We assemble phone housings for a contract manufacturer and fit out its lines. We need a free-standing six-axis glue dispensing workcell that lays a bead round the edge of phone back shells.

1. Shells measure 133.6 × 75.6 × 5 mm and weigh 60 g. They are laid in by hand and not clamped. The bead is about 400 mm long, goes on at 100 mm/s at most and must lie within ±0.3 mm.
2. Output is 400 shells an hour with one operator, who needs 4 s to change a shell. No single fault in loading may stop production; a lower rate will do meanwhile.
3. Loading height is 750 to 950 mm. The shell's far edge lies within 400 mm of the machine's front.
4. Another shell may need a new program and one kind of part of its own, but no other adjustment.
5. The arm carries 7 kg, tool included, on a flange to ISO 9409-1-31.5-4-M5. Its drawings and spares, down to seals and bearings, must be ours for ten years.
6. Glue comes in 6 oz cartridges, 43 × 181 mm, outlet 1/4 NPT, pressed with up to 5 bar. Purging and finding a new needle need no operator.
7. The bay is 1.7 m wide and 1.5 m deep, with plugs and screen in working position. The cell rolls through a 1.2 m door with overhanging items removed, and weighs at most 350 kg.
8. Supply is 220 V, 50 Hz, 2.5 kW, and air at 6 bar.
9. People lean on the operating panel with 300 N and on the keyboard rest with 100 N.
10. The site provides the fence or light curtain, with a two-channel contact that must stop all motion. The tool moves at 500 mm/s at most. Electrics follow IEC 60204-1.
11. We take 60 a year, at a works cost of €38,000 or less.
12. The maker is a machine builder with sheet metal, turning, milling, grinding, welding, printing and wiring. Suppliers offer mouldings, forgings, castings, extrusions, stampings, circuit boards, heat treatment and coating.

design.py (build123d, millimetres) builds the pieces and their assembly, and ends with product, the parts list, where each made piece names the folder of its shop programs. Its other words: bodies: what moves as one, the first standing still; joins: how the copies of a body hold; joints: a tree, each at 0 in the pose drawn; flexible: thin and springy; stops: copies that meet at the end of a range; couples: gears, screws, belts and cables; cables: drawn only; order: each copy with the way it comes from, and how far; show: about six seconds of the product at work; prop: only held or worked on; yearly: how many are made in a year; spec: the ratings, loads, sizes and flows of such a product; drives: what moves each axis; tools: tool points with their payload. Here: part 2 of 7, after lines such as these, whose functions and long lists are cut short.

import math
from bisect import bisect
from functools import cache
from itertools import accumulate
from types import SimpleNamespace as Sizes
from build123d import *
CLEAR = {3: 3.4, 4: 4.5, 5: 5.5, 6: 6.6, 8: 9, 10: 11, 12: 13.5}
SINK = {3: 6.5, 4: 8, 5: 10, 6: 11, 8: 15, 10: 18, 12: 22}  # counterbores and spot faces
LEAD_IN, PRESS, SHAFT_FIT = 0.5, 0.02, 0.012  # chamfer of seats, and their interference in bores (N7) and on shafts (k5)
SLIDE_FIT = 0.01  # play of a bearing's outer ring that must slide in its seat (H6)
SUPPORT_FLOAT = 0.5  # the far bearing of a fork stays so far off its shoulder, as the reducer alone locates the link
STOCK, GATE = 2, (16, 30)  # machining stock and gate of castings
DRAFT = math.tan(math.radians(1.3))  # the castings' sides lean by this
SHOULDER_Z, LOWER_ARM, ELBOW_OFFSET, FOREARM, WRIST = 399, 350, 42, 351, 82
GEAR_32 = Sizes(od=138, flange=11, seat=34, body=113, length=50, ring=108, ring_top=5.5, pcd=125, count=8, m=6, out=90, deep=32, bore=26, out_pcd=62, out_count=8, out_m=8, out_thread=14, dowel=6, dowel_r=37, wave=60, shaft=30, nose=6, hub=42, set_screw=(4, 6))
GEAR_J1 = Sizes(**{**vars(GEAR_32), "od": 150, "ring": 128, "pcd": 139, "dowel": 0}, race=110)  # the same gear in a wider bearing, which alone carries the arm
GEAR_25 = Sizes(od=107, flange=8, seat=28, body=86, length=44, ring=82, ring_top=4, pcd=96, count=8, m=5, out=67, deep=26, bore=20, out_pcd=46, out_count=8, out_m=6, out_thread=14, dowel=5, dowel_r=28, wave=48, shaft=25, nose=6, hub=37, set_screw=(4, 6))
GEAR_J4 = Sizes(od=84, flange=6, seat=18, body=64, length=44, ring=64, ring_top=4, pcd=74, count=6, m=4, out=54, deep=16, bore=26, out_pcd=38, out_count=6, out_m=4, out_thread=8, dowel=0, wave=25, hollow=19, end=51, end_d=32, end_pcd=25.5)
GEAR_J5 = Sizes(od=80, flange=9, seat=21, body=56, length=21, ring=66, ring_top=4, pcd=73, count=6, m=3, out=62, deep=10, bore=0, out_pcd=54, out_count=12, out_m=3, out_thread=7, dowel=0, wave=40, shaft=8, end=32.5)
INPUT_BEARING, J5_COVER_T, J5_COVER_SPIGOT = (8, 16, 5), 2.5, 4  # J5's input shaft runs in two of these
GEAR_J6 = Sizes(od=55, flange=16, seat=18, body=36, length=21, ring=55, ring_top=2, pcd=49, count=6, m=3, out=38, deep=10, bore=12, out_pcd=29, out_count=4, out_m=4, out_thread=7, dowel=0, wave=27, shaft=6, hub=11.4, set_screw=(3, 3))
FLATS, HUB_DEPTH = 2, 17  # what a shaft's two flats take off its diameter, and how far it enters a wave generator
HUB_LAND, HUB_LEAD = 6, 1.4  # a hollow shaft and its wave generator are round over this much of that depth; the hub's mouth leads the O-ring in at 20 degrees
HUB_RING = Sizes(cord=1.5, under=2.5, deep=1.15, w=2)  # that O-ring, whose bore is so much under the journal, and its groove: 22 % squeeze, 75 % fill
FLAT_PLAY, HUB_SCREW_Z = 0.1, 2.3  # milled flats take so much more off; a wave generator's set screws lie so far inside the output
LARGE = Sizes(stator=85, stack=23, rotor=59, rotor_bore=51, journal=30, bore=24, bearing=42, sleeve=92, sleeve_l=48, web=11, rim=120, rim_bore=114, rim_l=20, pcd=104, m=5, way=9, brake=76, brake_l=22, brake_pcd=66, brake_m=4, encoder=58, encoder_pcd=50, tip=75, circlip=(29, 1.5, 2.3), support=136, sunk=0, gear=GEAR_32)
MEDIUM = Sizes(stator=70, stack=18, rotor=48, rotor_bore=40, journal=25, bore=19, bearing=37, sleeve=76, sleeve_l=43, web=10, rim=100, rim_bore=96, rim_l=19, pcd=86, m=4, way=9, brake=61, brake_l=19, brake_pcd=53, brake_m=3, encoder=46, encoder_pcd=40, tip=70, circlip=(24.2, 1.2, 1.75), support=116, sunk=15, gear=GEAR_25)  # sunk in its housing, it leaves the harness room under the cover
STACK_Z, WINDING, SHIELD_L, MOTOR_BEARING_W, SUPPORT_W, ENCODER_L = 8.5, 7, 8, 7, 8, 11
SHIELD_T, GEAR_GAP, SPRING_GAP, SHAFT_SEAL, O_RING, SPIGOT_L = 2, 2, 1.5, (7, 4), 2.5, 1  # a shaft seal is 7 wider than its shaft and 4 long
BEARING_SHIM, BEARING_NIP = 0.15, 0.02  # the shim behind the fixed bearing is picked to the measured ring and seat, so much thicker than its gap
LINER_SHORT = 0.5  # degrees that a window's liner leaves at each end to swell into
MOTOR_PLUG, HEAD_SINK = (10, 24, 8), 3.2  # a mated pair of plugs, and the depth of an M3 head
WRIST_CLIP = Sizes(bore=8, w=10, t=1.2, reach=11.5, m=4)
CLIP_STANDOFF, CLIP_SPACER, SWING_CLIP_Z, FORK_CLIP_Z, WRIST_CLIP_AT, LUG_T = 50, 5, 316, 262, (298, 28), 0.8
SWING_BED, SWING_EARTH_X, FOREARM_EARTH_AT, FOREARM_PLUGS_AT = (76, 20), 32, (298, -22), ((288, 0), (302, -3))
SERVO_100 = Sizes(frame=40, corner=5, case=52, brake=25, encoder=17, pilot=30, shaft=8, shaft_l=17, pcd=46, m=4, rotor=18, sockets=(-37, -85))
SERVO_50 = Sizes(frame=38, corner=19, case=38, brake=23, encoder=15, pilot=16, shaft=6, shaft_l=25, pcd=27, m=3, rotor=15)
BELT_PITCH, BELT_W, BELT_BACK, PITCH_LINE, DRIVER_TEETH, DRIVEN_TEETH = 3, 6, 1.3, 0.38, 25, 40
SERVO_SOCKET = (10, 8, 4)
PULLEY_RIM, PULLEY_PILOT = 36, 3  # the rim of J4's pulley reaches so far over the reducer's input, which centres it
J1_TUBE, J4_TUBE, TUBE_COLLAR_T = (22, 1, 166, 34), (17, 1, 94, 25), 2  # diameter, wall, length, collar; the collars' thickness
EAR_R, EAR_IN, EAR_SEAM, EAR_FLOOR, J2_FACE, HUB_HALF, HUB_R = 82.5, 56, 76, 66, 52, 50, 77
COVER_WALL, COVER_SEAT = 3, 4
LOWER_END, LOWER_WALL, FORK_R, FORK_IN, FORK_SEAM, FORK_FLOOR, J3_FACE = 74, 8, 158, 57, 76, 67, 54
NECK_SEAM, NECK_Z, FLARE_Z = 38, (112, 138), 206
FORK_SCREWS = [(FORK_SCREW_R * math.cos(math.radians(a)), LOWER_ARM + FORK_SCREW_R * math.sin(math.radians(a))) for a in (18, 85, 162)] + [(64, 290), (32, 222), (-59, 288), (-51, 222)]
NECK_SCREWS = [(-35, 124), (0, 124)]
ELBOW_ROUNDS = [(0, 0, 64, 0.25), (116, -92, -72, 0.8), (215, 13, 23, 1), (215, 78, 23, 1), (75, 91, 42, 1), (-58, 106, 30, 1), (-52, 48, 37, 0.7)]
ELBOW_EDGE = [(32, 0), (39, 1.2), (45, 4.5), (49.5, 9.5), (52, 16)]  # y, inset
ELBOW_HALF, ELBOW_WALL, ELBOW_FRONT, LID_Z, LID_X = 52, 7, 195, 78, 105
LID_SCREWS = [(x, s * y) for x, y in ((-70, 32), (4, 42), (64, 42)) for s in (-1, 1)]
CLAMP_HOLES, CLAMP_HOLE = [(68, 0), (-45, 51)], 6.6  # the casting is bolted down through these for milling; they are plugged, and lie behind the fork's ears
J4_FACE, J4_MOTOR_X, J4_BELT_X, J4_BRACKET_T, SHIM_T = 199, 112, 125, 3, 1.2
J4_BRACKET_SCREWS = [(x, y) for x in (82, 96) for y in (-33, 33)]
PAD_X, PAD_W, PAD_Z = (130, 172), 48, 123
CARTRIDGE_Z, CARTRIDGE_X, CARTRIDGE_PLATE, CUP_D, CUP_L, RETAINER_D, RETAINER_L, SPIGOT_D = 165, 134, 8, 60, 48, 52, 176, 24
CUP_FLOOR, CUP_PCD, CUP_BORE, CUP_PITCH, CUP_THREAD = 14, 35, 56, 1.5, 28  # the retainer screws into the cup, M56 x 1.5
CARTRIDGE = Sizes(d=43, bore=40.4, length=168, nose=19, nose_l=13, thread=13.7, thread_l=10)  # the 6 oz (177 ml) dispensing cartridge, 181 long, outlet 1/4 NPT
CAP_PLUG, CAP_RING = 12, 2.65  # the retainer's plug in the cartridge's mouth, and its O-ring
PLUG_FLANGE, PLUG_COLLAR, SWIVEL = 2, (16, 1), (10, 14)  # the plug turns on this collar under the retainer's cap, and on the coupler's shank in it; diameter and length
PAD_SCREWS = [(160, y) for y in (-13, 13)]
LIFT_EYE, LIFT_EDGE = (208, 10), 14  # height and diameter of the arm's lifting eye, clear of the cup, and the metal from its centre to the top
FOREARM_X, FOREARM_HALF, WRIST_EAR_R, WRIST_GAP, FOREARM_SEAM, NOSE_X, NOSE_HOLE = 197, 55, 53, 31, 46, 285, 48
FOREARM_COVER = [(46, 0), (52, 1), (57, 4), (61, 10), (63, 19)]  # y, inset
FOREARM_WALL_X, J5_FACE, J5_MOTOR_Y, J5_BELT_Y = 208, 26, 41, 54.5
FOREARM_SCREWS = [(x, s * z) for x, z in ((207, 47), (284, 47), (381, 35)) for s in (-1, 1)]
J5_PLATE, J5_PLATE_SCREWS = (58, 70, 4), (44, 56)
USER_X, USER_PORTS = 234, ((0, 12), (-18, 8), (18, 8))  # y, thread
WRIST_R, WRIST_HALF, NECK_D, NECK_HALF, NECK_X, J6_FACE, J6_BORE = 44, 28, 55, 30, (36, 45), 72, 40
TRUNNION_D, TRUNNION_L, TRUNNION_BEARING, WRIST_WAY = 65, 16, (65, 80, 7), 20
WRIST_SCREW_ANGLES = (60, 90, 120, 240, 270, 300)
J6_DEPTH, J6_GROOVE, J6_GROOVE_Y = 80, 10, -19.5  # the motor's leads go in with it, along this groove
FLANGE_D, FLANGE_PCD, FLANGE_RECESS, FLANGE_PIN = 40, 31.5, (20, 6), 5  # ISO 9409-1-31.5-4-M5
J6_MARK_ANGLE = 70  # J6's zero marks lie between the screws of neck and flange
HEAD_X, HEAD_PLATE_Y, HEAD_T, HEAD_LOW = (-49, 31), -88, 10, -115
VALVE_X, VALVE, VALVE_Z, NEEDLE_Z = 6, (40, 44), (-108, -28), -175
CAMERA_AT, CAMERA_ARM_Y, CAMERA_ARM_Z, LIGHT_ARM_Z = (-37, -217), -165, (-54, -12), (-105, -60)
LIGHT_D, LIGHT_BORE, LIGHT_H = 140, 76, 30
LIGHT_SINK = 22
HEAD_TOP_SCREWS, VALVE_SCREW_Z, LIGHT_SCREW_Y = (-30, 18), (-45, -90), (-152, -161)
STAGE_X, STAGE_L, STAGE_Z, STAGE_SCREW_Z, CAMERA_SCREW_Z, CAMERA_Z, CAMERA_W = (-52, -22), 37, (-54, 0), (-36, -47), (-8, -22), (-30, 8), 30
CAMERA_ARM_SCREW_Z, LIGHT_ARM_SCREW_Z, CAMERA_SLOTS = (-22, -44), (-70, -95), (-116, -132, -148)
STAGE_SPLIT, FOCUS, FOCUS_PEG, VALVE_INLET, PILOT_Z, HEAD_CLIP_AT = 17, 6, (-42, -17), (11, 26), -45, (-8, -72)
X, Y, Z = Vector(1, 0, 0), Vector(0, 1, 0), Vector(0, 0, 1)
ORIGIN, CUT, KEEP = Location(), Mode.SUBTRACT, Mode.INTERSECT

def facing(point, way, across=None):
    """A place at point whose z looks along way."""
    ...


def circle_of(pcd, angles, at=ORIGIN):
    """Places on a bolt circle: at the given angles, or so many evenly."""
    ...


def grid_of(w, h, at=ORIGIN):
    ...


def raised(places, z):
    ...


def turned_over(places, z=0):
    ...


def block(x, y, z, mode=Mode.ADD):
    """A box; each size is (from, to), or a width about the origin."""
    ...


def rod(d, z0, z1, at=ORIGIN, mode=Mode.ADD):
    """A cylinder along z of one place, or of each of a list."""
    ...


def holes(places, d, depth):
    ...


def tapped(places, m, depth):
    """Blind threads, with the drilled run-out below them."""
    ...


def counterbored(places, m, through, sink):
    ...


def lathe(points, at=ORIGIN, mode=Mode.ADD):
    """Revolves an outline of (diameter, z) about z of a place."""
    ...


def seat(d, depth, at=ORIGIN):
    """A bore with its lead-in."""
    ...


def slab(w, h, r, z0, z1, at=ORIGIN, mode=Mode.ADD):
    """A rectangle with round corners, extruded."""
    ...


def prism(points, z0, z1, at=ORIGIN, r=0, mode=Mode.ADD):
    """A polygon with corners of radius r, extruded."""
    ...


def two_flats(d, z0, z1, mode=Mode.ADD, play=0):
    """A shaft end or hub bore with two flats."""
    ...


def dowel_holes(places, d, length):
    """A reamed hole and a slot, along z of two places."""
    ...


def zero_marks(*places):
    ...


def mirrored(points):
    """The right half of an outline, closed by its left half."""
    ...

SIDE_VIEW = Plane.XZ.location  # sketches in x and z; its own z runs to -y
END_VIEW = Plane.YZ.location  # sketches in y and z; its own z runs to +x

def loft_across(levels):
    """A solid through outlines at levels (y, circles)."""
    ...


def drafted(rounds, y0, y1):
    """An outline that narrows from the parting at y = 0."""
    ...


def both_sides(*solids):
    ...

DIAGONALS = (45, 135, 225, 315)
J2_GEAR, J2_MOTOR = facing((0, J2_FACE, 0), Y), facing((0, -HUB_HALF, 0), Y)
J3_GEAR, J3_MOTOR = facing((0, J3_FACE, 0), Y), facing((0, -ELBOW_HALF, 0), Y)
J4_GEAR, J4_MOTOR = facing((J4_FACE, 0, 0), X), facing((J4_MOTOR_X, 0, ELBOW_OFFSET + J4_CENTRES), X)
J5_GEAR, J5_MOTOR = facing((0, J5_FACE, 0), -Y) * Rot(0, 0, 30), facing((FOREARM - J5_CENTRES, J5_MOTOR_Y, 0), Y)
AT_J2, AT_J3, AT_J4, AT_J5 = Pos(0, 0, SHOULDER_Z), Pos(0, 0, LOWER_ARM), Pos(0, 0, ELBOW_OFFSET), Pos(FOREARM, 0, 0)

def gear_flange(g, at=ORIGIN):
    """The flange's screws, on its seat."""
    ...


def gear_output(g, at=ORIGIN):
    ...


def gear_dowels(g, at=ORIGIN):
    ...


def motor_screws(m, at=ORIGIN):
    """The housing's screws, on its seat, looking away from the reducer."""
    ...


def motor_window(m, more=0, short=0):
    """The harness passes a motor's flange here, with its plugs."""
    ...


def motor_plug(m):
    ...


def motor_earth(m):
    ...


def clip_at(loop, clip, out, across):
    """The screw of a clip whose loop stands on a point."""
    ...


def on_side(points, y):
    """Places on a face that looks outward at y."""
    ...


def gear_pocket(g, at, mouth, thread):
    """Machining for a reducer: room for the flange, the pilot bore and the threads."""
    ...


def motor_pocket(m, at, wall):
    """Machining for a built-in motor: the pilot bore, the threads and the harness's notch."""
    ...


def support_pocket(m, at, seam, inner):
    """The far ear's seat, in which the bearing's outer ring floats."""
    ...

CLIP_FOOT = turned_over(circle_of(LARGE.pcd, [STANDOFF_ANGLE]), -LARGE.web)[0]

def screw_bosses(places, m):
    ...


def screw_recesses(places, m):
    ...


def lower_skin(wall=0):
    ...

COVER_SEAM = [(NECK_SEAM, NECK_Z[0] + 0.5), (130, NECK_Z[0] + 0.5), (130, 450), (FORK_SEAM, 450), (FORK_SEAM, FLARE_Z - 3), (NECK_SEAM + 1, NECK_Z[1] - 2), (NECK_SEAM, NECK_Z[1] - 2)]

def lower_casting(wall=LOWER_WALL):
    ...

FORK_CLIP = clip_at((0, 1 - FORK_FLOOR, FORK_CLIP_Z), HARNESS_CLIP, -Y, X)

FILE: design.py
def make_lower_arm():
    casting, gear = lower_casting(), AT_J3 * J3_GEAR
    with BuildPart() as arm:
        add(casting)
        block((-HUB_R, 4 - HUB_R), GATE[1], GATE[0])  # the gate's foot, milled flat
        for side in (-1, 1):
            rod(2 * HUB_R + 4, HUB_HALF, 60, facing((0, 0, 0), Y * side), CUT)
            block(200, (side * FORK_SEAM, side * 90), (190, 450), CUT)
            block(200, (side * NECK_SEAM, side * 90), (NECK_Z[0], NECK_Z[1]), CUT)
            tapped(on_side(FORK_SCREWS, side * FORK_SEAM) + on_side(NECK_SCREWS, side * NECK_SEAM), 4, 9)
        gear_pocket(GEAR_32, J2_GEAR, 0, 11)
        motor_pocket(LARGE, J2_MOTOR, 12)
        rod(86, -5, 0, gear, CUT)
        rod(70, FORK_FLOOR - J3_FACE - 1, 20, gear, CUT)
        rod(CLEAR[6], 0, 20, gear_output(GEAR_25, gear), CUT)
        dowel_holes(gear_dowels(GEAR_25, gear), GEAR_25.dowel, 20)
        support_pocket(MEDIUM, AT_J3 * J3_MOTOR, FORK_SEAM - ELBOW_HALF, 0)
        rod(SINK[6], 0, 3, FORK_CLIP, CUT)
        holes([FORK_CLIP], 5, FORK_FLOOR - FORK_IN)
        zero_marks(facing((1 - HUB_R, HUB_HALF - 6, 0), -X), facing((LOWER_END - 2, FORK_IN + 5, LOWER_ARM), X))
    return arm.part


@cache
def make_left_arm_cover():
    skin, inner = lower_skin(), lower_skin(COVER_WALL)
    screws = on_side(FORK_SCREWS, FORK_SEAM) + on_side(NECK_SCREWS, NECK_SEAM)
    with BuildPart() as room:
        add(inner)
        block(200, 300, (0, NECK_Z[1] - 4), CUT)
        screw_bosses(raised(screws[: len(FORK_SCREWS)], -2), 4)
    with BuildPart() as cover:
        add(skin)
        prism(COVER_SEAM, -100, 100, END_VIEW, mode=KEEP)
        add(room.part, mode=CUT)
        screw_recesses(screws, 4)
    return cover.part


def make_right_arm_cover():
    left = make_left_arm_cover()
    with BuildPart() as cover:
        add(mirror(left, Plane.XZ, mode=Mode.PRIVATE))
    return cover.part


# ================================================================ arm: elbow housing
LID_PLACES = [Pos(x, y, LID_Z) for x, y in LID_SCREWS]
J4_BRACKET_PLACES = [Pos(x, y, LID_Z) for x, y in J4_BRACKET_SCREWS]
PAD_PLACES = [Pos(x, y, PAD_Z) for x, y in PAD_SCREWS]


@cache
def elbow_skin(wall=0):
    def level(y, inset):
        return y - wall * inset / ELBOW_EDGE[-1][1], [(x, z, r - wall - DRAFT * y - inset * share * (1 - wall / 20)) for x, z, r, share in ELBOW_ROUNDS]

    edge = [level(*step) for step in ELBOW_EDGE]
    with BuildPart() as skin:
        add(both_sides(loft_across([level(0, 0), edge[0]]), loft_across(edge)))
    return skin.part


@cache
def elbow_outside():
    skin = elbow_skin()
    pad = drafted([(PAD_X[1] - 4, 108, 4), (PAD_X[1] - 4, PAD_Z - 1.5, 4), (PAD_X[0] + 4, PAD_Z - 1.5, 4), (PAD_X[0] + 4, 108, 4)], 0, PAD_W / 2)
    with BuildPart() as body:
        add(skin)
        prism(mirrored([(0, ELBOW_FRONT + STOCK + 1.5), (60, ELBOW_FRONT + STOCK), (60, 260), (0, 260)]), -90, 150, Rot(0, 0, -90), mode=CUT)
        add(both_sides(pad))
        wide = ELBOW_HALF + STOCK
        lathe([(0, -wide), (116, -wide), (118, -45), (118, 45), (116, wide), (0, wide)], facing((0, 0, 0), Y))
    return body.part


@cache
def elbow_casting():
    outside, inner = elbow_outside(), elbow_skin(ELBOW_WALL)
    with BuildPart() as room:
        add(inner)
        block((168, 260), 120, 300, CUT)
        lathe([(0, 12), (116, 12), (124, 20), (124, 60), (0, 60)], facing((0, 0, 0), Y), CUT)
        rod(104, 40, 60, facing((0, 0, 0), -Y), CUT)
        block((PAD_X[0] + 14, 170), PAD_W, (PAD_Z - 17, 140), CUT)
        for side in (-1, 1):
            block((56, LID_X - 1), (side * 25, side * 60), (LID_Z - 15, 140), CUT)
            block((-4, 12), (side * 35, side * 60), (LID_Z - 15, 140), CUT)
            block((-95, -63), (side * 25, side * 60), (LID_Z - 15, 140), CUT)
    with BuildPart() as casting:
        add(outside)
        add(room.part, mode=CUT)
        block((-120, LID_X), 140, (LID_Z + STOCK, 160), CUT)
        lathe([(0, -60), (72, -60), (72, 8), (82, 8), (82, 28), (104, 28), (105, 60), (0, 60)], facing((0, 0, 0), Y), CUT)
        lathe([(0, -40), (60, -40), (60, -16), (81, -16), (82, 5), (0, 5)], AT_J4 * J4_GEAR, CUT)
    return casting.part


def make_elbow():
    casting = elbow_casting()
    with BuildPart() as elbow:
        add(casting)
        for side in (-1, 1):
            rod(122, ELBOW_HALF, 60, facing((0, 0, 0), Y * side), CUT)
        gear_pocket(GEAR_25, J3_GEAR, 0, 9)
        motor_pocket(MEDIUM, J3_MOTOR, 12)
        block((ELBOW_FRONT, 220), 140, 300, CUT)
        gear_pocket(GEAR_J4, AT_J4 * J4_GEAR, 0, 8)
        block((-120, LID_X - 1), 140, (LID_Z, 160), CUT)
        tapped(LID_PLACES + J4_BRACKET_PLACES, 4, 9)
        block((PAD_X[0] - 3, PAD_X[1] + 3), PAD_W + 6, (PAD_Z, 140), CUT)
        tapped(PAD_PLACES, 5, 11)
        holes(on_side(CLAMP_HOLES, ELBOW_HALF + 1), CLAMP_HOLE, 2 * ELBOW_HALF + 2)
        zero_marks(*on_side([(LOWER_END + 6, 0), (ELBOW_FRONT - 6, ELBOW_OFFSET)], ELBOW_HALF))
    return elbow.part


def make_elbow_cover():
    skin, inner = elbow_skin(), elbow_skin(COVER_WALL)
    with BuildPart() as room:
        add(inner)
        screw_bosses(raised(LID_PLACES, -2), 4)
    with BuildPart() as cover:
        add(skin)
        block((-120, LID_X - 1.5), 140, (LID_Z, 160), KEEP)
        add(room.part, mode=CUT)
        screw_recesses(LID_PLACES, 4)
    return cover.part


def make_j4_motor_bracket():
    t, middle, foot = J4_BRACKET_T, J4_MOTOR.position.Z, LID_Z + SHIM_T + J4_BRACKET_T / 2
    with BuildPart() as bracket:
        prism(mirrored([(23, middle - 23), (23, LID_Z + 10), (40, LID_Z + 10), (40, middle + 13), (23, middle + 23)]), J4_MOTOR_X, J4_MOTOR_X + t, END_VIEW, 1)
        for y in (-40, 26):
            bent([(J4_MOTOR_X + t / 2, LID_Z + 14), (J4_MOTOR_X + t / 2, foot), (75, foot)], t, y, y + 14, SIDE_VIEW)
        rod(SERVO_100.pilot + 0.2, 0, t, J4_MOTOR, CUT)
        rod(CLEAR[4], 0, t, circle_of(SERVO_100.pcd, DIAGONALS, J4_MOTOR), CUT)
        rod(CLEAR[4], SHIM_T, SHIM_T + t, J4_BRACKET_PLACES, CUT)
    return bracket.part


def make_j4_shim():
    """Lies under a foot of the motor's bracket; it is picked from 0.6 to 1.8 thick to tension the belt."""
    with BuildPart() as shim:
        slab(28, 14, 1, 0, SHIM_T)
        rod(CLEAR[4], 0, SHIM_T, grid_of(J4_BRACKET_SCREWS[-1][0] - J4_BRACKET_SCREWS[0][0], 0), CUT)
    return shim.part


CARTRIDGE_AT = facing((CARTRIDGE_X, 0, CARTRIDGE_Z), -X)
CUP_SCREWS = turned_over(circle_of(CUP_PCD, 2))


def make_cartridge_bracket():
    """Its upper hole takes a shackle, from which the whole arm hangs with the forearm level."""
    with BuildPart() as bracket:
        block((CARTRIDGE_X, CARTRIDGE_X + CARTRIDGE_PLATE), PAD_W, (PAD_Z, LIFT_EYE[0] + LIFT_EDGE))
        fillet(bracket.edges().filter_by(Axis.X).group_by(Axis.Z)[-1], 14)
        block((CARTRIDGE_X, PAD_X[1] - 2), PAD_W, (PAD_Z, PAD_Z + 7))
        seat(SPIGOT_D, CARTRIDGE_PLATE, CARTRIDGE_AT)
        rod(CLEAR[4], 0, CARTRIDGE_PLATE, [CARTRIDGE_AT * p for p in CUP_SCREWS], CUT)
        rod(CLEAR[5], 0, 7, PAD_PLACES, CUT)
        rod(LIFT_EYE[1], 0, CARTRIDGE_PLATE, facing((CARTRIDGE_X, 0, LIFT_EYE[0]), X), CUT)
    return bracket.part


def make_cartridge_cup():
    with BuildPart() as cup:
        lathe([(CARTRIDGE.nose + 0.5, -CARTRIDGE_PLATE - 2), (SPIGOT_D - 1.04, -CARTRIDGE_PLATE - 2), (SPIGOT_D - 0.04, -CARTRIDGE_PLATE - 1.5), (SPIGOT_D - 0.04, 0), (44, 0), (CUP_D, 8), (CUP_D, CUP_L), (CARTRIDGE.nose + 0.5, CUP_L)])
        seat(CUP_BORE, CUP_THREAD, Pos(0, 0, CUP_L))
        rod(CUP_BORE - 1.6, CUP_FLOOR, CUP_L, mode=CUT)
        tapped(CUP_SCREWS, 4, 9.5)
    return cup.part


# ================================================================ arm: forearm and wrist
J5_PLATE_PLACES = grid_of(*J5_PLATE_SCREWS, J5_MOTOR)
USER_PLACES = [Pos(USER_X, y, FOREARM_HALF - 2) for y, thread in USER_PORTS]
TRUNNION_AT = facing((0, -J5_FACE, 0), -Y)
WRIST_SCREWS = circle_of(GEAR_J5.out_pcd, WRIST_SCREW_ANGLES, TRUNNION_AT)
FOREARM_CLIP = clip_at((WRIST_CLIP_AT[0], -FOREARM_SEAM, WRIST_CLIP_AT[1]), WRIST_CLIP, -Y, Z)
FOREARM_EARTH = on_side([FOREARM_EARTH_AT], -FOREARM_SEAM)[0] * Rot(0, 0, 90)
FOREARM_PLUGS = on_side(FOREARM_PLUGS_AT, -FOREARM_SEAM)  # J6's motor and encoder
FORK_GAP = [(NOSE_X, -27), (NOSE_X - 30, -62), (420, -62), (420, 62), (NOSE_X - 30, 62), (NOSE_X, 27)]


@cache
def forearm_outside():
    rear = FOREARM_X - STOCK - 1 + 6
    with BuildPart() as body:
        add(both_sides(drafted([(FOREARM, 0, WRIST_EAR_R + 1), (rear, FOREARM_HALF - 6, 6), (rear, 6 - FOREARM_HALF, 6)], 0, FOREARM_SEAM + STOCK)))
    return body.part


@cache
def forearm_casting():
    outside = forearm_outside()
    with BuildPart() as casting:
        add(outside)
        prism(FORK_GAP, -WRIST_GAP, WRIST_GAP, SIDE_VIEW, 6, CUT)
        prism([(FOREARM_WALL_X + STOCK, -40), (217, -40), (217, -46), (257, -46), (NOSE_X - 8, -23), (NOSE_X - 8, 23), (257, 46), (217, 46), (217, 40), (FOREARM_WALL_X + STOCK, 40)], -WRIST_GAP, 60, SIDE_VIEW, 2.5, CUT)
        slab(46, 44, 5, -12, 12, J5_MOTOR, CUT)
        rod(GEAR_J5.ring - 4, 0, 60, AT_J5 * facing((0, 0, 0), Y), CUT)
        rod(TRUNNION_BEARING[1] - 9, 0, 60, AT_J5 * facing((0, 0, 0), -Y), CUT)
    return casting.part


def make_forearm():
    casting, gear = forearm_casting(), AT_J5 * J5_GEAR
    flange_seat = J5_FACE + GEAR_J5.seat - GEAR_J5.flange
    with BuildPart() as forearm:
        add(casting)
        block((180, FOREARM_X), 140, 140, CUT)
        seat(GEAR_J4.out, J4_FACE - FOREARM_X, facing((FOREARM_X, 0, 0), -X))
        rod(NOSE_HOLE, FOREARM_WALL_X - J4_FACE, 100, J4_GEAR, CUT)
        rod(J4_TUBE[0] + 0.1, 0, 12, J4_GEAR, CUT)
        rod(CLEAR[4], 0, 12, gear_output(GEAR_J4, J4_GEAR), CUT)
        for side in (-1, 1):
            block((180, 420), (side * FOREARM_SEAM, side * 60), 140, CUT)
            tapped(on_side(FOREARM_SCREWS, side * FOREARM_SEAM), 3, 8)
        rod(GEAR_J5.od + 2, flange_seat, 60, AT_J5 * facing((0, 0, 0), Y), CUT)
        seat(GEAR_J5.ring, 10, AT_J5 * facing((0, flange_seat, 0), Y))
        holes(turned_over(gear_flange(GEAR_J5, gear), GEAR_J5.flange), 3, flange_seat - WRIST_GAP)
        slab(J5_PLATE[0] + 4, J5_PLATE[1] + 2, 6, 0, 9, J5_MOTOR, CUT)
        tapped(J5_PLATE_PLACES, 4, 7)
        tapped([FOREARM_CLIP, FOREARM_EARTH], 4, 9)
        tapped(FOREARM_PLUGS, 3, 7)
        zero_marks(Pos(FOREARM, WRIST_GAP + 3.5, WRIST_EAR_R))
        seat(TRUNNION_BEARING[1] + SLIDE_FIT, FOREARM_SEAM - J5_FACE - TRUNNION_L + TRUNNION_BEARING[2] + SUPPORT_FLOAT, AT_J5 * facing((0, -FOREARM_SEAM, 0), -Y))
        rod(TRUNNION_BEARING[1] - 5, 0, 20, AT_J5 * TRUNNION_AT, CUT)
        slab(26, 56, 6, 0, 5, USER_PLACES[0], CUT)
        for place, (y, thread) in zip(USER_PLACES, USER_PORTS):
            holes([place], thread, 9)
    return forearm.part


def make_forearm_cover():
    def shape(wall):
        levels = [(y - wall * k / 4 - (k == 0 and wall > 0), inset + wall) for k, (y, inset) in enumerate(FOREARM_COVER)]
        corner = lambda e, s: (FOREARM_X + 7 + wall + 0.3 * (e - wall), s * (FOREARM_HALF - 7 - e), 6)
        return loft_across([(y, [(FOREARM, 0, WRIST_EAR_R - e), corner(e, 1), corner(e, -1)]) for y, e in levels])

    screws = on_side(FOREARM_SCREWS, FOREARM_SEAM)
    with BuildPart() as room:
        add(shape(COVER_WALL))
        rod(9.4, -2, 30, screws, CUT)
    with BuildPart() as cover:
        add(shape(0))
        add(room.part, mode=CUT)
        block((FOREARM_X, FOREARM_X + 2.2), (FOREARM_SEAM + 4, 70), 1.2, CUT)  # J4's zero mark
        screw_recesses(screws, 3)
    return cover.part


def make_j5_motor_plate():
    """Slides on its screws to tension the belt."""
    w, h, t = J5_PLATE
    with BuildPart() as plate:
        slab(w, h, 5, 0, t)
        rod(SERVO_100.pilot + 0.2, 0, t, mode=CUT)
        rod(CLEAR[4], 0, t, circle_of(SERVO_100.pcd, DIAGONALS), CUT)
        with BuildSketch():
            with Locations(*grid_of(*J5_PLATE_SCREWS)):
                SlotOverall(7, CLEAR[4])
        extrude(amount=t, mode=CUT)
    return plate.part


def make_j5_input_cover():
    """Carries the input shaft's outer bearing, and closes the gear's grease room on a film of sealant."""
    g, (bore, d, w), pilot = GEAR_J5, INPUT_BEARING, GEAR_J5.wave + 0.57
    with BuildPart() as cover:
        lathe([(d - 2, -J5_COVER_T), (g.od, -J5_COVER_T), (g.od, 0), (pilot, 0), (pilot, J5_COVER_SPIGOT - LEAD_IN), (pilot - 1, J5_COVER_SPIGOT), (d - 2, J5_COVER_SPIGOT)])
        seat(d + SLIDE_FIT, w, Pos(0, 0, J5_COVER_SPIGOT))
        holes(raised(gear_flange(g), g.seat), CLEAR[g.m], J5_COVER_T)
    return cover.part


J6_GROOVE_AT = facing((NECK_X[1], J6_GROOVE_Y, 0), X)


def j6_mark(d, at):
    return at * Rot(0, 0, J6_MARK_ANGLE) * facing((d / 2, 0, 0), X)


def make_wrist_body():
    neck = facing((NECK_X[1], 0, 0), X)
    with BuildPart() as wrist:
        rod(2 * WRIST_R, -WRIST_HALF, WRIST_HALF, SIDE_VIEW)
        lean = math.atan2(NECK_HALF, NECK_X[0]) + math.acos(WRIST_R / math.hypot(NECK_X[0], NECK_HALF))
        x, z = WRIST_R * math.cos(lean), WRIST_R * math.sin(lean)
        prism([(x, -z), (NECK_X[0], -NECK_HALF), (NECK_X[0], NECK_HALF), (x, z)], -WRIST_HALF, WRIST_HALF, SIDE_VIEW)
        block((NECK_X[0], 60), 80, 100, CUT)
        rod(NECK_D, NECK_X[0] - NECK_X[1], 0, neck)
        seat(J6_BORE, J6_DEPTH, neck)
        holes([J6_GROOVE_AT], J6_GROOVE, J6_DEPTH)
        zero_marks(Pos(0, WRIST_HALF - 6, WRIST_R), j6_mark(NECK_D, facing((sum(NECK_X) / 2, 0, 0), X)))
        tapped(raised(gear_flange(GEAR_J6, neck), GEAR_J6.seat), 3, 7)
        seat(GEAR_J5.out, WRIST_HALF - J5_FACE, facing((0, WRIST_HALF, 0), Y))
        seat(TRUNNION_D + 2 * PRESS, WRIST_HALF - J5_FACE, facing((0, -WRIST_HALF, 0), -Y))
        holes(WRIST_SCREWS, CLEAR[4], 2 * J5_FACE)
        holes([TRUNNION_AT], WRIST_WAY, J5_FACE)
    return wrist.part


def make_trunnion():
    with BuildPart() as trunnion:
        d, c = TRUNNION_D + PRESS, LEAD_IN
        lathe([(WRIST_WAY, 0), (d - 2 * c, 0), (d, c), (d, TRUNNION_L - c), (d - 2 * c, TRUNNION_L), (44, TRUNNION_L), (36, 5), (WRIST_WAY, 5)])
        counterbored(circle_of(GEAR_J5.out_pcd, WRIST_SCREW_ANGLES, Pos(0, 0, TRUNNION_L)), 3, TRUNNION_L, TRUNNION_L - 3)
    return trunnion.part


J6_ADAPTER_L = J6_FACE - GEAR_J6.seat - NECK_X[1] + 2

def make_j6_adapter():
    """Centres the J6 motor and reducer on each other and in the wrist."""
    length, recess = J6_ADAPTER_L, GEAR_J6.length - GEAR_J6.seat + 0.3
    with BuildPart() as adapter:
        lathe([(SERVO_50.pilot, 0), (J6_BORE - 1.03, 0), (J6_BORE - 0.03, LEAD_IN), (J6_BORE - 0.03, 2), (NECK_D, 2), (NECK_D, length), (SERVO_50.pilot, length)])
        seat(GEAR_J6.body, recess, Pos(0, 0, length))
        counterbored(circle_of(SERVO_50.pcd, DIAGONALS, Pos(0, 0, length - recess)), 3, length, 3.5)
        rod(CLEAR[3], 0, length, raised(gear_flange(GEAR_J6), GEAR_J6.seat), CUT)
    return adapter.part


FLANGE_L = WRIST - J6_FACE
FLANGE_THREADS = circle_of(FLANGE_PCD, DIAGONALS)
FLANGE_SCREWS = circle_of(GEAR_J6.out_pcd, (90, 180, 270))


def make_tool_flange():
    with BuildPart() as flange:
        d, pilot = FLANGE_D, GEAR_J6.bore - 0.03
        lathe([(0, -FLANGE_L - 2), (pilot - 1, -FLANGE_L - 2), (pilot, -FLANGE_L - 1.5), (pilot, -FLANGE_L), (d, -FLANGE_L), (d, -LEAD_IN), (d - 1, 0), (0, 0)])
        holes([ORIGIN], *FLANGE_RECESS)
        holes(FLANGE_THREADS, 5, FLANGE_L)
        holes(circle_of(FLANGE_PCD, 1), FLANGE_PIN, FLANGE_L)
        holes(FLANGE_SCREWS, CLEAR[4], FLANGE_L)
        holes(FLANGE_SCREWS, 7.5, 5)
        zero_marks(j6_mark(d, Pos(0, 0, 2.5 - FLANGE_L)))
    return flange.part


# ================================================================ arm: built-in motors
def motor_lead(m):
    """The winding's leads leave the sleeve here."""
    return facing((0, 0, m.sunk + STACK_Z + m.stack + 4), -Y)


def shield_screws(m, z):
    """Three set screws in the sleeve pin the shield, whose face lies at z."""
    return [Rot(0, 0, a) * facing((m.sleeve / 2 - 0.3, 0, z - SHIELD_L / 2), X) for a in (90, 210, 330)]


def fixed_bearing(m):
    """From and to. The brake's screws clamp its outer ring between the brake's spigot and a shim on the housing's shoulder; its inner ring lies between a circlip and the shaft's shoulder."""
    return SPIGOT_L - m.web, SPIGOT_L - m.web + MOTOR_BEARING_W


def circlip_groove(m):
    """Diameter, from and to."""
    groove, t, w = m.circlip
    low = fixed_bearing(m)[0] - t
    return groove, low, low + t + 0.1


def hub_land(m):
    """From and to. The tip's flats begin beyond it."""
    return m.tip - HUB_DEPTH, m.tip - HUB_DEPTH + HUB_LAND


def hub_groove(m):
    """Diameter, from and to. Its O-ring keeps the reducer's grease from the flats, and so from the shaft's bore."""
    low = hub_land(m)[0] + (HUB_LAND - HUB_RING.w) / 2
    return m.journal - 2 * HUB_RING.deep, low, low + HUB_RING.w


def seal_track(m):
    """From and to. The shaft is induction hardened here, under its seal's lip."""
    return m.sleeve_l + shield_top(m) - SHAFT_SEAL[1], hub_land(m)[0]


def make_motor_housing(m):
    shoulder, c, end, floor = m.rim_l - SUPPORT_W, LEAD_IN, m.sunk + m.sleeve_l, m.sunk - m.web
    sleeve, rim, sunk, recess = m.sleeve - 0.03, m.rim + PRESS, Pos(0, 0, m.sunk), floor + SPIGOT_L + 0.3
    with BuildPart() as housing:
        lathe([(m.bearing - 4, -m.web), (m.rim_bore, -m.web), (m.rim_bore, -m.rim_l), (rim - 2 * c, -m.rim_l), (rim, c - m.rim_l), (rim, -shoulder), (m.rim + 4, -shoulder), (m.rim + 4, 0), (sleeve, 0), (sleeve, end - c), (sleeve - 2 * c, end), (m.bearing - 4, end)])
        seat(m.stator + 0.05, m.sleeve_l - STACK_Z, Pos(0, 0, end))
        rod(m.stator - 3.5, 0, STACK_Z, sunk, CUT)
        rod(m.brake + 3, -m.rim_l, floor, mode=CUT)
        rod(brake_pilot(m) + 0.03, floor, recess, mode=CUT)
        seat(m.bearing + SLIDE_FIT, m.sunk + fixed_bearing(m)[1] + BEARING_SHIM - BEARING_NIP - recess, facing((0, 0, recess), -Z))
        rod(CLEAR[m.m], 0, m.web, motor_screws(m), CUT)
        extrude(motor_window(m), -m.web, dir=Z, mode=CUT)
        holes([sunk * p for p in brake_screws(m)], m.brake_m, m.web)
        holes([motor_earth(m)], 4, m.web)
        holes([motor_plug(m)], 3, m.web)
        if m is LARGE:
            holes([CLIP_FOOT], 5, m.web)
        rod(8, m.stator / 2 - 1, m.sleeve / 2 + 1, motor_lead(m), CUT)
        rod(3, -4.5, 1, shield_screws(m, end), CUT)
    return housing.part


def shield_top(m):
    return SHIELD_T + GEAR_GAP + m.gear.nose - 1


def make_motor_shield(m):
    """Its nose enters the reducer and closes the grease room, with an O-ring outside and a shaft seal inside."""
    d, c, nose, top, bore = m.stator + 0.02, LEAD_IN, m.gear.wave, shield_top(m), m.journal + 3
    with BuildPart() as shield:
        lathe([(bore, -SHIELD_L), (d - 2 * c, -SHIELD_L), (d, c - SHIELD_L), (d, 0), (m.sleeve - 1, 0), (m.sleeve - 1, SHIELD_T), (nose, SHIELD_T), (nose, top - c), (nose - 2 * c, top), (bore, top)])
        seat(m.bearing + SLIDE_FIT, MOTOR_BEARING_W + SPRING_GAP, facing((0, 0, -SHIELD_L), -Z))
        seat(m.journal + SHAFT_SEAL[0], SHAFT_SEAL[1], Pos(0, 0, top))
        holes(shield_screws(m, 0), 3.1, 6)
    return shield.part


def make_wave_washer(m):
    """Preloads both bearings; drawn 0.2 into the outer ring that it presses on."""
    d, t, low, high = m.bearing - 0.6, 0.3, -0.2, SPRING_GAP
    with BuildPart() as washer:
        with BuildSketch(Plane.XZ):
            with BuildLine():
                Spline(*[(k * d / 4, high - t / 2 if k % 2 else low + t / 2) for k in range(-2, 3)], tangents=[(1, 0), (1, 0)])
            trace(line_width=t)
        extrude(amount=d / 2, both=True)
        rod(d, low - 1, high + 1, mode=KEEP)
        rod(d - 6, low - 1, high + 1, mode=CUT)
    return washer.part


def make_bearing_shim(m):
    """It clears the radius in the seat's corner, and the inner ring."""
    return make_ring(m.bearing - 5, m.bearing - 1, 0, BEARING_SHIM)


def make_shaft_seal(shaft, d):
    """Drawn free: its rim grips in the seat and its lip on the shaft."""
    w = SHAFT_SEAL[1]
    with BuildPart() as seal:
        lathe([(shaft + 1, 0), (d + 0.2, 0), (d + 0.2, w), (d - 1.6, w), (d - 1.6, 1.2), (shaft + 2.4, 1.2), (shaft + 2, w - 0.6), (shaft - 0.4, w - 1.2), (shaft + 1, 1.2)])
    return seal.part


def make_window_liner(m):
    """Edging cut short from the roll, so that it can swell; a lip on the outer face holds it while its elastic glue sets."""
    with BuildPart() as liner:
        extrude(motor_window(m, -0.06, LINER_SHORT), -m.web, dir=Z)
        extrude(motor_window(m, 0.4, LINER_SHORT).moved(Pos(0, 0, -m.web)), -0.6, dir=Z)
        extrude(motor_window(m, -0.9, LINER_SHORT), -m.web - 1, dir=Z, mode=CUT)
    return liner.part


def make_plug_pair():
    """A keyed plug in its socket, which is screwed down; the cables enter its two ends."""
    w, length, h = MOTOR_PLUG
    with BuildPart() as plug:
        block(w, length, (0, h))
        block(w, (5, 5.6), (h - 1, h), CUT)
        holes([Pos(0, 0, h)], CLEAR[3], h)
        holes([Pos(0, 0, h)], 6, HEAD_SINK)
        for side in (-1, 1):
            holes([facing((0, side * length / 2, h / 2), Y * side)], 6, 4)
    return plug.part


def shaft_tail(m):
    return m.web + m.brake_l + ENCODER_L - 1


def milled_flat(d):
    """How far the flats of a rotor shaft lie from its axis."""
    return (d - FLATS - FLAT_PLAY) / 2


def make_rotor_shaft(m):
    tail, d, c, rotor, top = -shaft_tail(m), m.journal + SHAFT_FIT, LEAD_IN, m.rotor_bore - 0.03, STACK_Z + m.stack
    shoulder = fixed_bearing(m)[1]
    with BuildPart() as shaft:
        lathe([(m.bore, tail), (d - 2 * c, tail), (d, tail + c), (d, shoulder), (d + 3, shoulder), (d + 3, STACK_Z - 3), (rotor + 4, STACK_Z - 3), (rotor + 4, STACK_Z), (rotor, STACK_Z), (rotor, top - c), (rotor - 2 * c, top), (d + 3, top), (d + 3, m.sleeve_l - SHIELD_L), (d, m.sleeve_l - SHIELD_L), (d, m.tip - c), (d - 2 * c, m.tip), (m.bore, m.tip)])
        for groove, low, high in (circlip_groove(m), hub_groove(m)):
            lathe([(groove, low), (d + 1, low), (d + 1, high), (groove, high)], mode=CUT)
        for side in (-1, 1):
            for z in ((tail, -m.web), (hub_land(m)[1], m.tip)):
                block(d, (side * milled_flat(m.journal), side * d), z, CUT)
    return shaft.part


def make_circlip(m):
    """An open ring without lugs, so that it runs inside the brake's bore."""
    groove, t, w = m.circlip
    with BuildPart() as clip:
        rod(groove + 2 * w, 0, t)
        rod(groove, 0, t, mode=CUT)
        block(4, (0, groove), (0, t), CUT)
    return clip.part


def make_stator(m):
    top = STACK_Z + m.stack
    with BuildPart() as stator:
        rod(m.stator, STACK_Z, top)
        rod(m.stator - 6, STACK_Z - WINDING, top + WINDING)  # potted end windings
        rod(m.rotor + 1.2, 0, top + WINDING, mode=CUT)
    return stator.part


def make_ring(bore, d, z0, z1):
    with BuildPart() as ring:
        rod(d, z0, z1)
        rod(bore, z0, z1, mode=CUT)
    return ring.part


def brake_pilot(m):
    return m.journal + 18


def encoder_pilot(m):
    return m.journal + 10


def ring_screw(m):
    """The encoder ring's set screw bears on a flat of the shaft."""
    return facing((0, milled_flat(m.journal) + 4, -m.web - m.brake_l - ENCODER_L / 2), Y)


def brake_screws(m):
    return turned_over(circle_of(m.brake_pcd, (30, 150, 270)), -m.web)


def encoder_screws(m):
    return turned_over(circle_of(m.encoder_pcd, 2), -m.web - m.brake_l)


def make_brake_body(m):
    with BuildPart() as brake:
        rod(m.brake, -m.web, -m.web - m.brake_l)
        rod(brake_pilot(m), -m.web, SPIGOT_L - m.web)
        rod(m.journal + 7, 0, -50, mode=CUT)
        rod(encoder_pilot(m) + 0.03, -50, SPIGOT_L + 0.3 - m.web - m.brake_l, mode=CUT)
        rod(m.brake_pcd - 8, -m.web - 3, -m.web - 7.6, mode=CUT)
        rod(CLEAR[m.brake_m], 0, m.brake_l, brake_screws(m), CUT)
        holes(encoder_screws(m), 3, 7)
    return brake.part


def make_brake_disc(m):
    """Slides on the shaft's flats, so that both its faces are clamped."""
    with BuildPart() as disc:
        rod(m.brake_pcd - 9, -m.web - 3.3, -m.web - 7.3)
        rod(m.journal + 6, -m.web - 1, -m.web - 12)
        two_flats(m.journal + 0.06, 0, -50, CUT)
    return disc.part


def make_encoder_head(m):
    top = -m.web - m.brake_l
    with BuildPart() as head:
        rod(m.encoder, top, top - ENCODER_L)
        rod(encoder_pilot(m), top, top + SPIGOT_L)
        rod(m.encoder_pcd - 6, top - 1.5, top - ENCODER_L + 1.5, mode=CUT)
        rod(m.journal + 1, 0, -60, mode=CUT)
        counterbored(raised(encoder_screws(m), ENCODER_L), 3, ENCODER_L, HEAD_SINK)
        rod(CLEAR[3], 0, 20, ring_screw(m), CUT)
        slab(8, 5, 1, -2, 1, facing((0, -m.encoder / 2, top - ENCODER_L / 2), -Y), CUT)  # socket
    return head.part


def make_encoder_ring(m):
    top = -m.web - m.brake_l
    with BuildPart() as ring:
        rod(m.encoder_pcd - 7, top - 2, top - ENCODER_L + 2)
        two_flats(m.journal + 0.06, 0, -60, CUT)
        rod(3, -5, 10, ring_screw(m), CUT)
    return ring.part


# ================================================================ arm: bought drive units
def make_gear_housing(g):
    # Circular spline and bearing ring; flexspline, teeth and rollers are left out
    with BuildPart() as housing:
        rod(g.od, -g.seat, g.flange - g.seat)
        rod(g.ring, -g.seat, -g.ring_top)
        if g.length > g.seat:
            rod(g.body, -g.length, -g.seat)
        rod(g.out + 0.6, -g.deep, 0, mode=CUT)  # the output turns in here on its crossed rollers
        rod(g.wave + 0.6, -g.length, 0, mode=CUT)
        if g is GEAR_J1:
            rod(g.race + 0.6, -g.deep, -g.ring_top, mode=CUT)
        rod(CLEAR[g.m], 0, g.flange, gear_flange(g), CUT)
    return housing.part


def hub_end(g):
    return g.nose + HUB_DEPTH + SHAFT_SEAL[1] + 1 - g.length


def make_gear_output(g):
    with BuildPart() as output:
        rod(g.out, 0.3 - g.deep, 0)
        chamfer(output.edges().filter_by(GeomType.CIRCLE), LEAD_IN)
        if g is GEAR_J1:
            rod(g.race, 0.3 - g.deep, -g.ring_top)
        if g is GEAR_J5:
            rod(INPUT_BEARING[1] + SLIDE_FIT, -g.deep, 0.3 - g.deep + INPUT_BEARING[2], mode=CUT)
        if hasattr(g, "nose"):  # the inside of the flexspline's cup
            rod(g.hub + 1, -g.deep, hub_end(g) + 0.5, mode=CUT)
        holes(gear_output(g), g.out_m, g.out_thread)
        if g.bore:
            holes([ORIGIN], g.bore, g.deep)
        if g.dowel:
            holes(gear_dowels(g), g.dowel, 9)
    return output.part


def hub_screws(g, at=ORIGIN):
    """The tips of a wave generator's two set screws, on the flats of its motor's shaft."""
    r = milled_flat(g.shaft) if hasattr(g, "nose") else (g.shaft - FLATS) / 2
    return [at * facing((0, side * r, HUB_SCREW_Z - g.deep), Y * side) for side in (-1, 1)]


def make_wave_generator(g):
    with BuildPart() as wave:
        if hasattr(g, "nose"):  # it leaves room for the motor's nose, and its hub is closed, or has a seal on the cable tube
            mouth, bore = g.nose - g.length, g.shaft + 0.04
            rod(g.wave, mouth, -g.deep - 0.3)
            rod(g.hub, -g.deep - 0.3, hub_end(g))
            if g is GEAR_J1:
                seat(g.shaft + 2, SHAFT_SEAL[1], Pos(0, 0, hub_end(g)))
            lathe([(0, mouth), (bore + 2 * LEAD_IN, mouth), (bore, mouth + HUB_LEAD), (bore, mouth + HUB_LAND), (0, mouth + HUB_LAND)], mode=CUT)  # the O-ring's land
            two_flats(bore, mouth + HUB_LAND, hub_end(g) - SHAFT_SEAL[1], CUT)
        else:  # its hub runs in the output
            rod(g.wave, -g.length, -g.deep - 0.3)
            rod(g.hub, -g.length, 6 - g.deep)
            two_flats(g.shaft + 0.04, -g.length, 0, CUT, FLAT_PLAY)
        rod(g.set_screw[0], -1, g.hub / 2, hub_screws(g), CUT)
    return wave.part


J4_PULLEY_SCREWS = turned_over(circle_of(GEAR_J4.end_pcd, 3), -GEAR_J4.end)


def make_j4_input():
    g = GEAR_J4
    with BuildPart() as shaft:
        rod(g.wave, -g.end, -1)
        rod(g.end_d, -g.end, -g.length - 0.4)
        rod(g.hollow, -g.end, 0, mode=CUT)
        holes(J4_PULLEY_SCREWS, 3, 6)
    return shaft.part


J5_BEARING_Z = (0.3 - GEAR_J5.deep, J5_COVER_SPIGOT - GEAR_J5.length - INPUT_BEARING[2])  # in the output, and in the cover


def make_j5_input():
    g, w, (inner, outer) = GEAR_J5, INPUT_BEARING[2], J5_BEARING_Z
    with BuildPart() as shaft:
        rod(g.shaft + SHAFT_FIT / 2, outer - 2, inner + w - 0.5)
        rod(g.shaft + 2, outer + w, inner)
        rod(g.wave, outer + w + 0.6, -g.deep - 0.3)
        two_flats(g.shaft, -g.end, outer - 2)
    return shaft.part


def servo_body(s, z0, z1):
    if s.corner < s.frame / 2:
        a, b = s.frame / 2, s.frame / 2 - s.corner / 2
        prism(mirrored([(b, -a), (a, -b), (a, b), (b, a)]), z0, z1)
    else:
        rod(s.frame, z0, z1)


def servo_screws(s, at=ORIGIN):
    return circle_of(s.pcd, DIAGONALS, at)


def servo_socket(s, k):
    """The keyed socket of the motor (0) or of its encoder (1), sunk in one side."""
    if hasattr(s, "sockets"):
        w, h, depth = SERVO_SOCKET
        slab(w, h, 1, -depth, 1, facing((0, -s.frame / 2, s.sockets[k]), -Y), CUT)


def make_servo_stator(s):
    with BuildPart() as case:
        servo_body(s, -s.case, 0)
        rod(s.pilot, 0, 2.5)
        rod(s.rotor + 1, -s.case + 6, -10, mode=CUT)
        rod(s.shaft + 0.4, -s.case, 3, mode=CUT)
        holes(servo_screws(s), s.m, 8)
        servo_socket(s, 0)
    return case.part


def make_servo_rotor(s):
    with BuildPart() as rotor:
        rod(s.shaft, -s.case - s.brake - 4, 3)
        two_flats(s.shaft, 3, s.shaft_l)
        rod(s.rotor, -s.case + 6.3, -10.3)
    return rotor.part


def make_servo_brake(s):
    with BuildPart() as brake:
        servo_body(s, -s.case - s.brake, -s.case)
        rod(s.shaft + 0.4, -s.case - s.brake, 0, mode=CUT)
    return brake.part


def make_servo_encoder(s):
    top = -s.case - s.brake
    with BuildPart() as cap:
        rod(s.frame - 2, top - s.encoder, top)
        fillet(cap.edges().sort_by(Axis.Z)[0], 3)
        rod(s.shaft + 0.4, top - 5, top, mode=CUT)
        servo_socket(s, 1)
    return cap.part


def tip_radius(teeth):
    return teeth * BELT_PITCH / math.tau - PITCH_LINE


def toothed_wheel(teeth):
    """A flanged 3M pulley about z = 0."""
    r, w = tip_radius(teeth), BELT_W / 2 + 0.2
    with BuildSketch(Plane.XY.offset(-w)) as rim:
        Circle(r)
        with PolarLocations(r - 0.3, teeth):
            Circle(0.9, mode=CUT)
    extrude(rim.sketch, 2 * w)
    for side in (-1, 1):
        rod(2 * r + 4, side * w, side * 4)


PULLEY_SCREW = facing((0, (SERVO_100.shaft - FLATS) / 2 + 6, 0), Y)  # its tip bears on a flat


def make_pulley(teeth):
    with BuildPart() as pulley:
        toothed_wheel(teeth)
        two_flats(SERVO_100.shaft + 0.02, -4, 4, CUT)
        rod(3, -7, 14, PULLEY_SCREW, CUT)
    return pulley.part


def make_j4_pulley():
    hub = J4_FACE - GEAR_J4.end - J4_BELT_X
    with BuildPart() as pulley:
        toothed_wheel(DRIVEN_TEETH)
        rod(GEAR_J4.end_d, 4, hub)
        rod(PULLEY_RIM, hub - PULLEY_PILOT, hub + PULLEY_PILOT)
        seat(GEAR_J4.end_d + 0.02, PULLEY_PILOT, Pos(0, 0, hub + PULLEY_PILOT))
        rod(GEAR_J4.hollow, -4, hub, mode=CUT)
        rod(CLEAR[3], -4, hub, circle_of(GEAR_J4.end_pcd, 3), CUT)
        rod(34, -4, -2, mode=CUT)
    return pulley.part


def make_belt(centres, driver):
    """The driven pulley lies at the origin, the driver along x; the belt's teeth are left out"""
    band = lambda more: loft_across([(y, [(0, 0, tip_radius(DRIVEN_TEETH) + more), (centres, 0, tip_radius(driver) + more)]) for y in (-BELT_W / 2, BELT_W / 2)])
    with BuildPart() as belt:
        add(band(BELT_BACK))
        add(band(0.02), mode=CUT)
    return belt.part


# ================================================================ head
HEAD_FRONT = HEAD_PLATE_Y - HEAD_T
ARM_X = HEAD_X[0] + HEAD_T / 2
HEAD_TOP = [Pos(x, HEAD_PLATE_Y - HEAD_T / 2, 2) for x in HEAD_TOP_SCREWS]
ADAPTER_SCREWS = turned_over(circle_of(FLANGE_PCD, DIAGONALS), -HEAD_T)
ADAPTER_PIN = Pos(0, FLANGE_PCD / 2, 0)
head_screws = lambda x, heights: [facing((x, HEAD_PLATE_Y, z), Y) for z in heights]
VALVE_SCREWS, CAMERA_ARM_SCREWS, LIGHT_ARM_SCREWS = head_screws(VALVE_X, VALVE_SCREW_Z), head_screws(ARM_X, CAMERA_ARM_SCREW_Z), head_screws(ARM_X, LIGHT_ARM_SCREW_Z)
LIGHT_SCREWS = [Pos(ARM_X, y, LIGHT_ARM_Z[1]) for y in LIGHT_SCREW_Y]
STAGE_SCREWS = [facing((ARM_X, CAMERA_ARM_Y, z), -Y) for z in STAGE_SCREW_Z]
CAMERA_SCREWS = [facing((CAMERA_AT[0] + 8, CAMERA_ARM_Y, z), Y) for z in CAMERA_SCREW_Z]
VALVE_AT = Pos(VALVE_X, HEAD_FRONT - VALVE[1] / 2, 0)
GLUE_PORT, PILOT_PORT = VALVE_AT * facing((VALVE_INLET[1], 0, VALVE_Z[0] - VALVE_INLET[0]), X), VALVE_AT * facing((VALVE[0] / 2, 0, PILOT_Z), X)
HEAD_CLIP = Pos(*HEAD_CLIP_AT, 2)
CAMERA_GRIP, LIGHT_PORT = 10, facing((CAMERA_AT[0] + CAMERA_W / 2, CAMERA_AT[1], -10), X)


def make_tool_adapter():
    with BuildPart() as adapter:
        rod(60, -HEAD_T, 2)
        prism([(-20, 0), (HEAD_X[0], HEAD_PLATE_Y + 12), (HEAD_X[0], HEAD_FRONT), (HEAD_X[1], HEAD_FRONT), (HEAD_X[1], HEAD_PLATE_Y + 12), (20, 0)], -HEAD_T, 2)
        fillet([e for e in adapter.edges().filter_by(Axis.Z) if 29 < math.hypot(e.center().X, e.center().Y) < 31 and e.center().Y < -1], 12)
        seat(FLANGE_D + 0.03, 2, Pos(0, 0, 2))
        counterbored(ADAPTER_SCREWS, 5, HEAD_T, 5.5)
        holes([ADAPTER_PIN], FLANGE_PIN, HEAD_T)
        counterbored(HEAD_TOP, 4, HEAD_T + 2, 4.5)
        holes([HEAD_CLIP], 5, HEAD_T + 2)
    return adapter.part


def make_head_plate():
    with BuildPart() as plate:
        block(HEAD_X, (HEAD_FRONT, HEAD_PLATE_Y), (HEAD_LOW, -HEAD_T))
        tapped(raised(HEAD_TOP, -HEAD_T - 2), 4, 10)
        holes(VALVE_SCREWS + CAMERA_ARM_SCREWS + LIGHT_ARM_SCREWS, CLEAR[4], HEAD_T)
    return plate.part


def make_camera_arm():
    with BuildPart() as arm:
        block((HEAD_X[0], HEAD_X[0] + HEAD_T), (CAMERA_ARM_Y, HEAD_FRONT), CAMERA_ARM_Z)
        with BuildSketch(Plane.YZ.offset(HEAD_X[0])):
            with Locations(*[(y, sum(CAMERA_ARM_Z) / 2) for y in CAMERA_SLOTS]):
                SlotOverall(30, 6.5, rotation=90)
        extrude(amount=HEAD_T, mode=CUT)
        tapped(raised(CAMERA_ARM_SCREWS, -HEAD_T) + STAGE_SCREWS, 4, 9)
    return arm.part


def make_light_arm():
    with BuildPart() as arm:
        block((HEAD_X[0], HEAD_X[0] + HEAD_T), (CAMERA_ARM_Y - 2, HEAD_FRONT), LIGHT_ARM_Z)
        tapped(raised(LIGHT_ARM_SCREWS, -HEAD_T), 4, 9)
        counterbored(LIGHT_SCREWS, 4, LIGHT_ARM_Z[1] - LIGHT_ARM_Z[0], LIGHT_SINK)
    return arm.part


def make_ring_light():
    with BuildPart() as light:
        top = LIGHT_ARM_Z[0]
        lathe([(LIGHT_BORE, top), (LIGHT_D, top), (LIGHT_D, top - LIGHT_H), (LIGHT_D - 8, top - LIGHT_H), (LIGHT_BORE, top - 14)], Pos(*CAMERA_AT))
        rod(8, top, top + 6, Pos(CAMERA_AT[0] + 50, CAMERA_AT[1]))  # its lead's sleeve
        holes(raised(LIGHT_SCREWS, LIGHT_ARM_Z[0] - LIGHT_ARM_Z[1]), 4, 9)
    return light.part


def dovetail(play, mode):
    y = CAMERA_ARM_Y - STAGE_SPLIT
    prism([(CAMERA_AT[0] + x, y + v) for x, v in mirrored([(9 + play, -3.5), (9 + play, -3), (11 + play, play), (0, play)])], *STAGE_Z, mode=mode)


FOCUS_PEG_AT = facing((FOCUS_PEG[0], CAMERA_ARM_Y - STAGE_SPLIT, FOCUS_PEG[1]), Y)


def make_focus_stage():
    """The fixed half. The knob's screw, which moves the slide and holds it, is left out"""
    with BuildPart() as stage:
        block(STAGE_X, (CAMERA_ARM_Y - STAGE_SPLIT - 3, CAMERA_ARM_Y), STAGE_Z)
        dovetail(0.05, CUT)
        lathe([(0, 0), (9, 0), (9, 10), (5, 10), (5, 24), (15, 27), (15, 32), (0, 32)], Pos(CAMERA_AT[0], CAMERA_ARM_Y - 10, STAGE_Z[1]))
        slab(4.4, 4 + 2 * FOCUS, 0.5, 0, 4, FOCUS_PEG_AT, CUT)
        counterbored(raised(STAGE_SCREWS, STAGE_L), 4, STAGE_L, STAGE_L - 8)
        holes(CAMERA_SCREWS, SINK[3], STAGE_L)  # the camera's screws pass freely
    return stage.part


def make_focus_slide():
    front = CAMERA_ARM_Y - STAGE_L
    with BuildPart() as slide:
        block(STAGE_X, (front, CAMERA_ARM_Y - STAGE_SPLIT - 3.3), STAGE_Z)
        dovetail(0, Mode.ADD)
        block(STAGE_X, (front, front + 4), (STAGE_Z[0], CAMERA_Z[0] - 12), CUT)  # room for the lens
        rod(4, 0, 3, FOCUS_PEG_AT)
        holes(raised(STAGE_SCREWS, STAGE_L), SINK[4], STAGE_L)
        counterbored(CAMERA_SCREWS, 3, STAGE_L, STAGE_L - CAMERA_GRIP)
    return slide.part


def make_camera():
    with BuildPart() as camera:
        slab(CAMERA_W, CAMERA_W, 2, *CAMERA_Z, Pos(*CAMERA_AT))
        slab(20, 26, 2, -0.8, 0, facing((CAMERA_AT[0], CAMERA_AT[1] - CAMERA_W / 2, sum(CAMERA_Z) / 2), -Y), CUT)
        rod(28, CAMERA_Z[0] - 13, CAMERA_Z[0], Pos(*CAMERA_AT))
        rod(10, CAMERA_Z[1], CAMERA_Z[1] + 8, Pos(*CAMERA_AT))
        rod(8, 0, 6, LIGHT_PORT)  # the light's socket
        rod(25.4, CAMERA_Z[0] - 13, CAMERA_Z[0] - 7, Pos(*CAMERA_AT), CUT)  # C-mount
        holes(raised(CAMERA_SCREWS, -STAGE_L), 3, 7)
    return camera.part


def make_lens():
    with BuildPart() as lens:
        lathe([(0, 4), (25.4, 4), (25.4, 0), (32, 0), (35, -2), (35, -16), (33, -16), (33, -19), (35, -19), (35, -44), (28, -44), (28, -41), (0, -40)])
    return lens.part


def make_valve_body():
    with BuildPart() as valve:
        slab(*VALVE, 3, *VALVE_Z, VALVE_AT)
        holes(raised(VALVE_SCREWS, -HEAD_T), 4, 9)
        holes([PILOT_PORT], 5, 6)
    return valve.part


def make_valve_knob():
    with BuildPart() as knob:
        lathe([(0, 0), (26, 0), (26, 6), (14, 6), (14, 12), (18, 12), (18, 24), (0, 24)], VALVE_AT * Pos(0, 0, VALVE_Z[1]))
    return knob.part


def make_valve_nozzle():
    """The fluid head with its inlet and its Luer lock needle."""
    tip = NEEDLE_Z - VALVE_Z[0]
    with BuildPart() as nozzle:
        at = VALVE_AT * Pos(0, 0, VALVE_Z[0])
        lathe([(0, 0), (24, 0), (24, -22), (12, -27), (12, -36), (8, -36), (5, -50), (1.6, -50), (1.6, tip), (0, tip)], at)
        rod(13, -VALVE_INLET[1], 0, GLUE_PORT)
        holes([GLUE_PORT], 4, VALVE_INLET[1])
        holes([GLUE_PORT], 8, 8)
        lathe([(0, -6), (8, -6), (8, -22), (4, -27), (4, -36), (3, -47), (1.2, -49), (1.2, tip), (0, tip)], at, mode=CUT)  # chamber, Luer cone and 16 gauge bore
    return nozzle.part


RETAINER_THREAD = (CUP_L - CUP_FLOOR - CUP_THREAD + 3, CUP_L - CUP_FLOOR - 1)  # from, to


CAP_RING_Z, CAP_GROOVE = CARTRIDGE.length - CAP_PLUG / 2, CARTRIDGE.bore - 1.6 * CAP_RING
CAP_Z = CARTRIDGE.length + PLUG_FLANGE + PLUG_COLLAR[1]  # the cap's underside
CARTRIDGE_PORT = turned_over([ORIGIN], -CARTRIDGE.nose_l)[0]


def make_retainer():
    """Its thread holds the 0.65 kN of the air; its cap bears on the plug's collar, and clears the cartridge."""
    c, d, top, (mouth, collar), hole = CARTRIDGE, RETAINER_D, RETAINER_L, RETAINER_THREAD, SWIVEL[0] + 0.1
    with BuildPart() as retainer:
        lathe([(c.d + 0.6, mouth), (CUP_BORE, mouth), (CUP_BORE, collar), (d, collar), (d, top - 8), (d - 10, top), (hole, top), (hole, CAP_Z), (c.d + 0.6, CAP_Z)])
    return retainer.part


def make_retainer_plug():
    """Seals in the cartridge's mouth and lies on its rim; it swivels in the retainer, with the coupler."""
    c, low, flange = CARTRIDGE, CARTRIDGE.length - CAP_PLUG, CARTRIDGE.length + PLUG_FLANGE
    with BuildPart() as plug:
        lathe([(4, low), (c.bore - 2.3, low), (c.bore - 0.3, low + 1), (c.bore - 0.3, c.length), (c.d, c.length), (c.d, flange), (PLUG_COLLAR[0], flange), (PLUG_COLLAR[0], CAP_Z), (4, CAP_Z)])
        lathe([(CAP_GROOVE, CAP_RING_Z - 1.8), (c.bore, CAP_RING_Z - 1.8), (c.bore, CAP_RING_Z + 1.8), (CAP_GROOVE, CAP_RING_Z + 1.8)], mode=CUT)
        holes([Pos(0, 0, RETAINER_L)], *SWIVEL)
    return plug.part
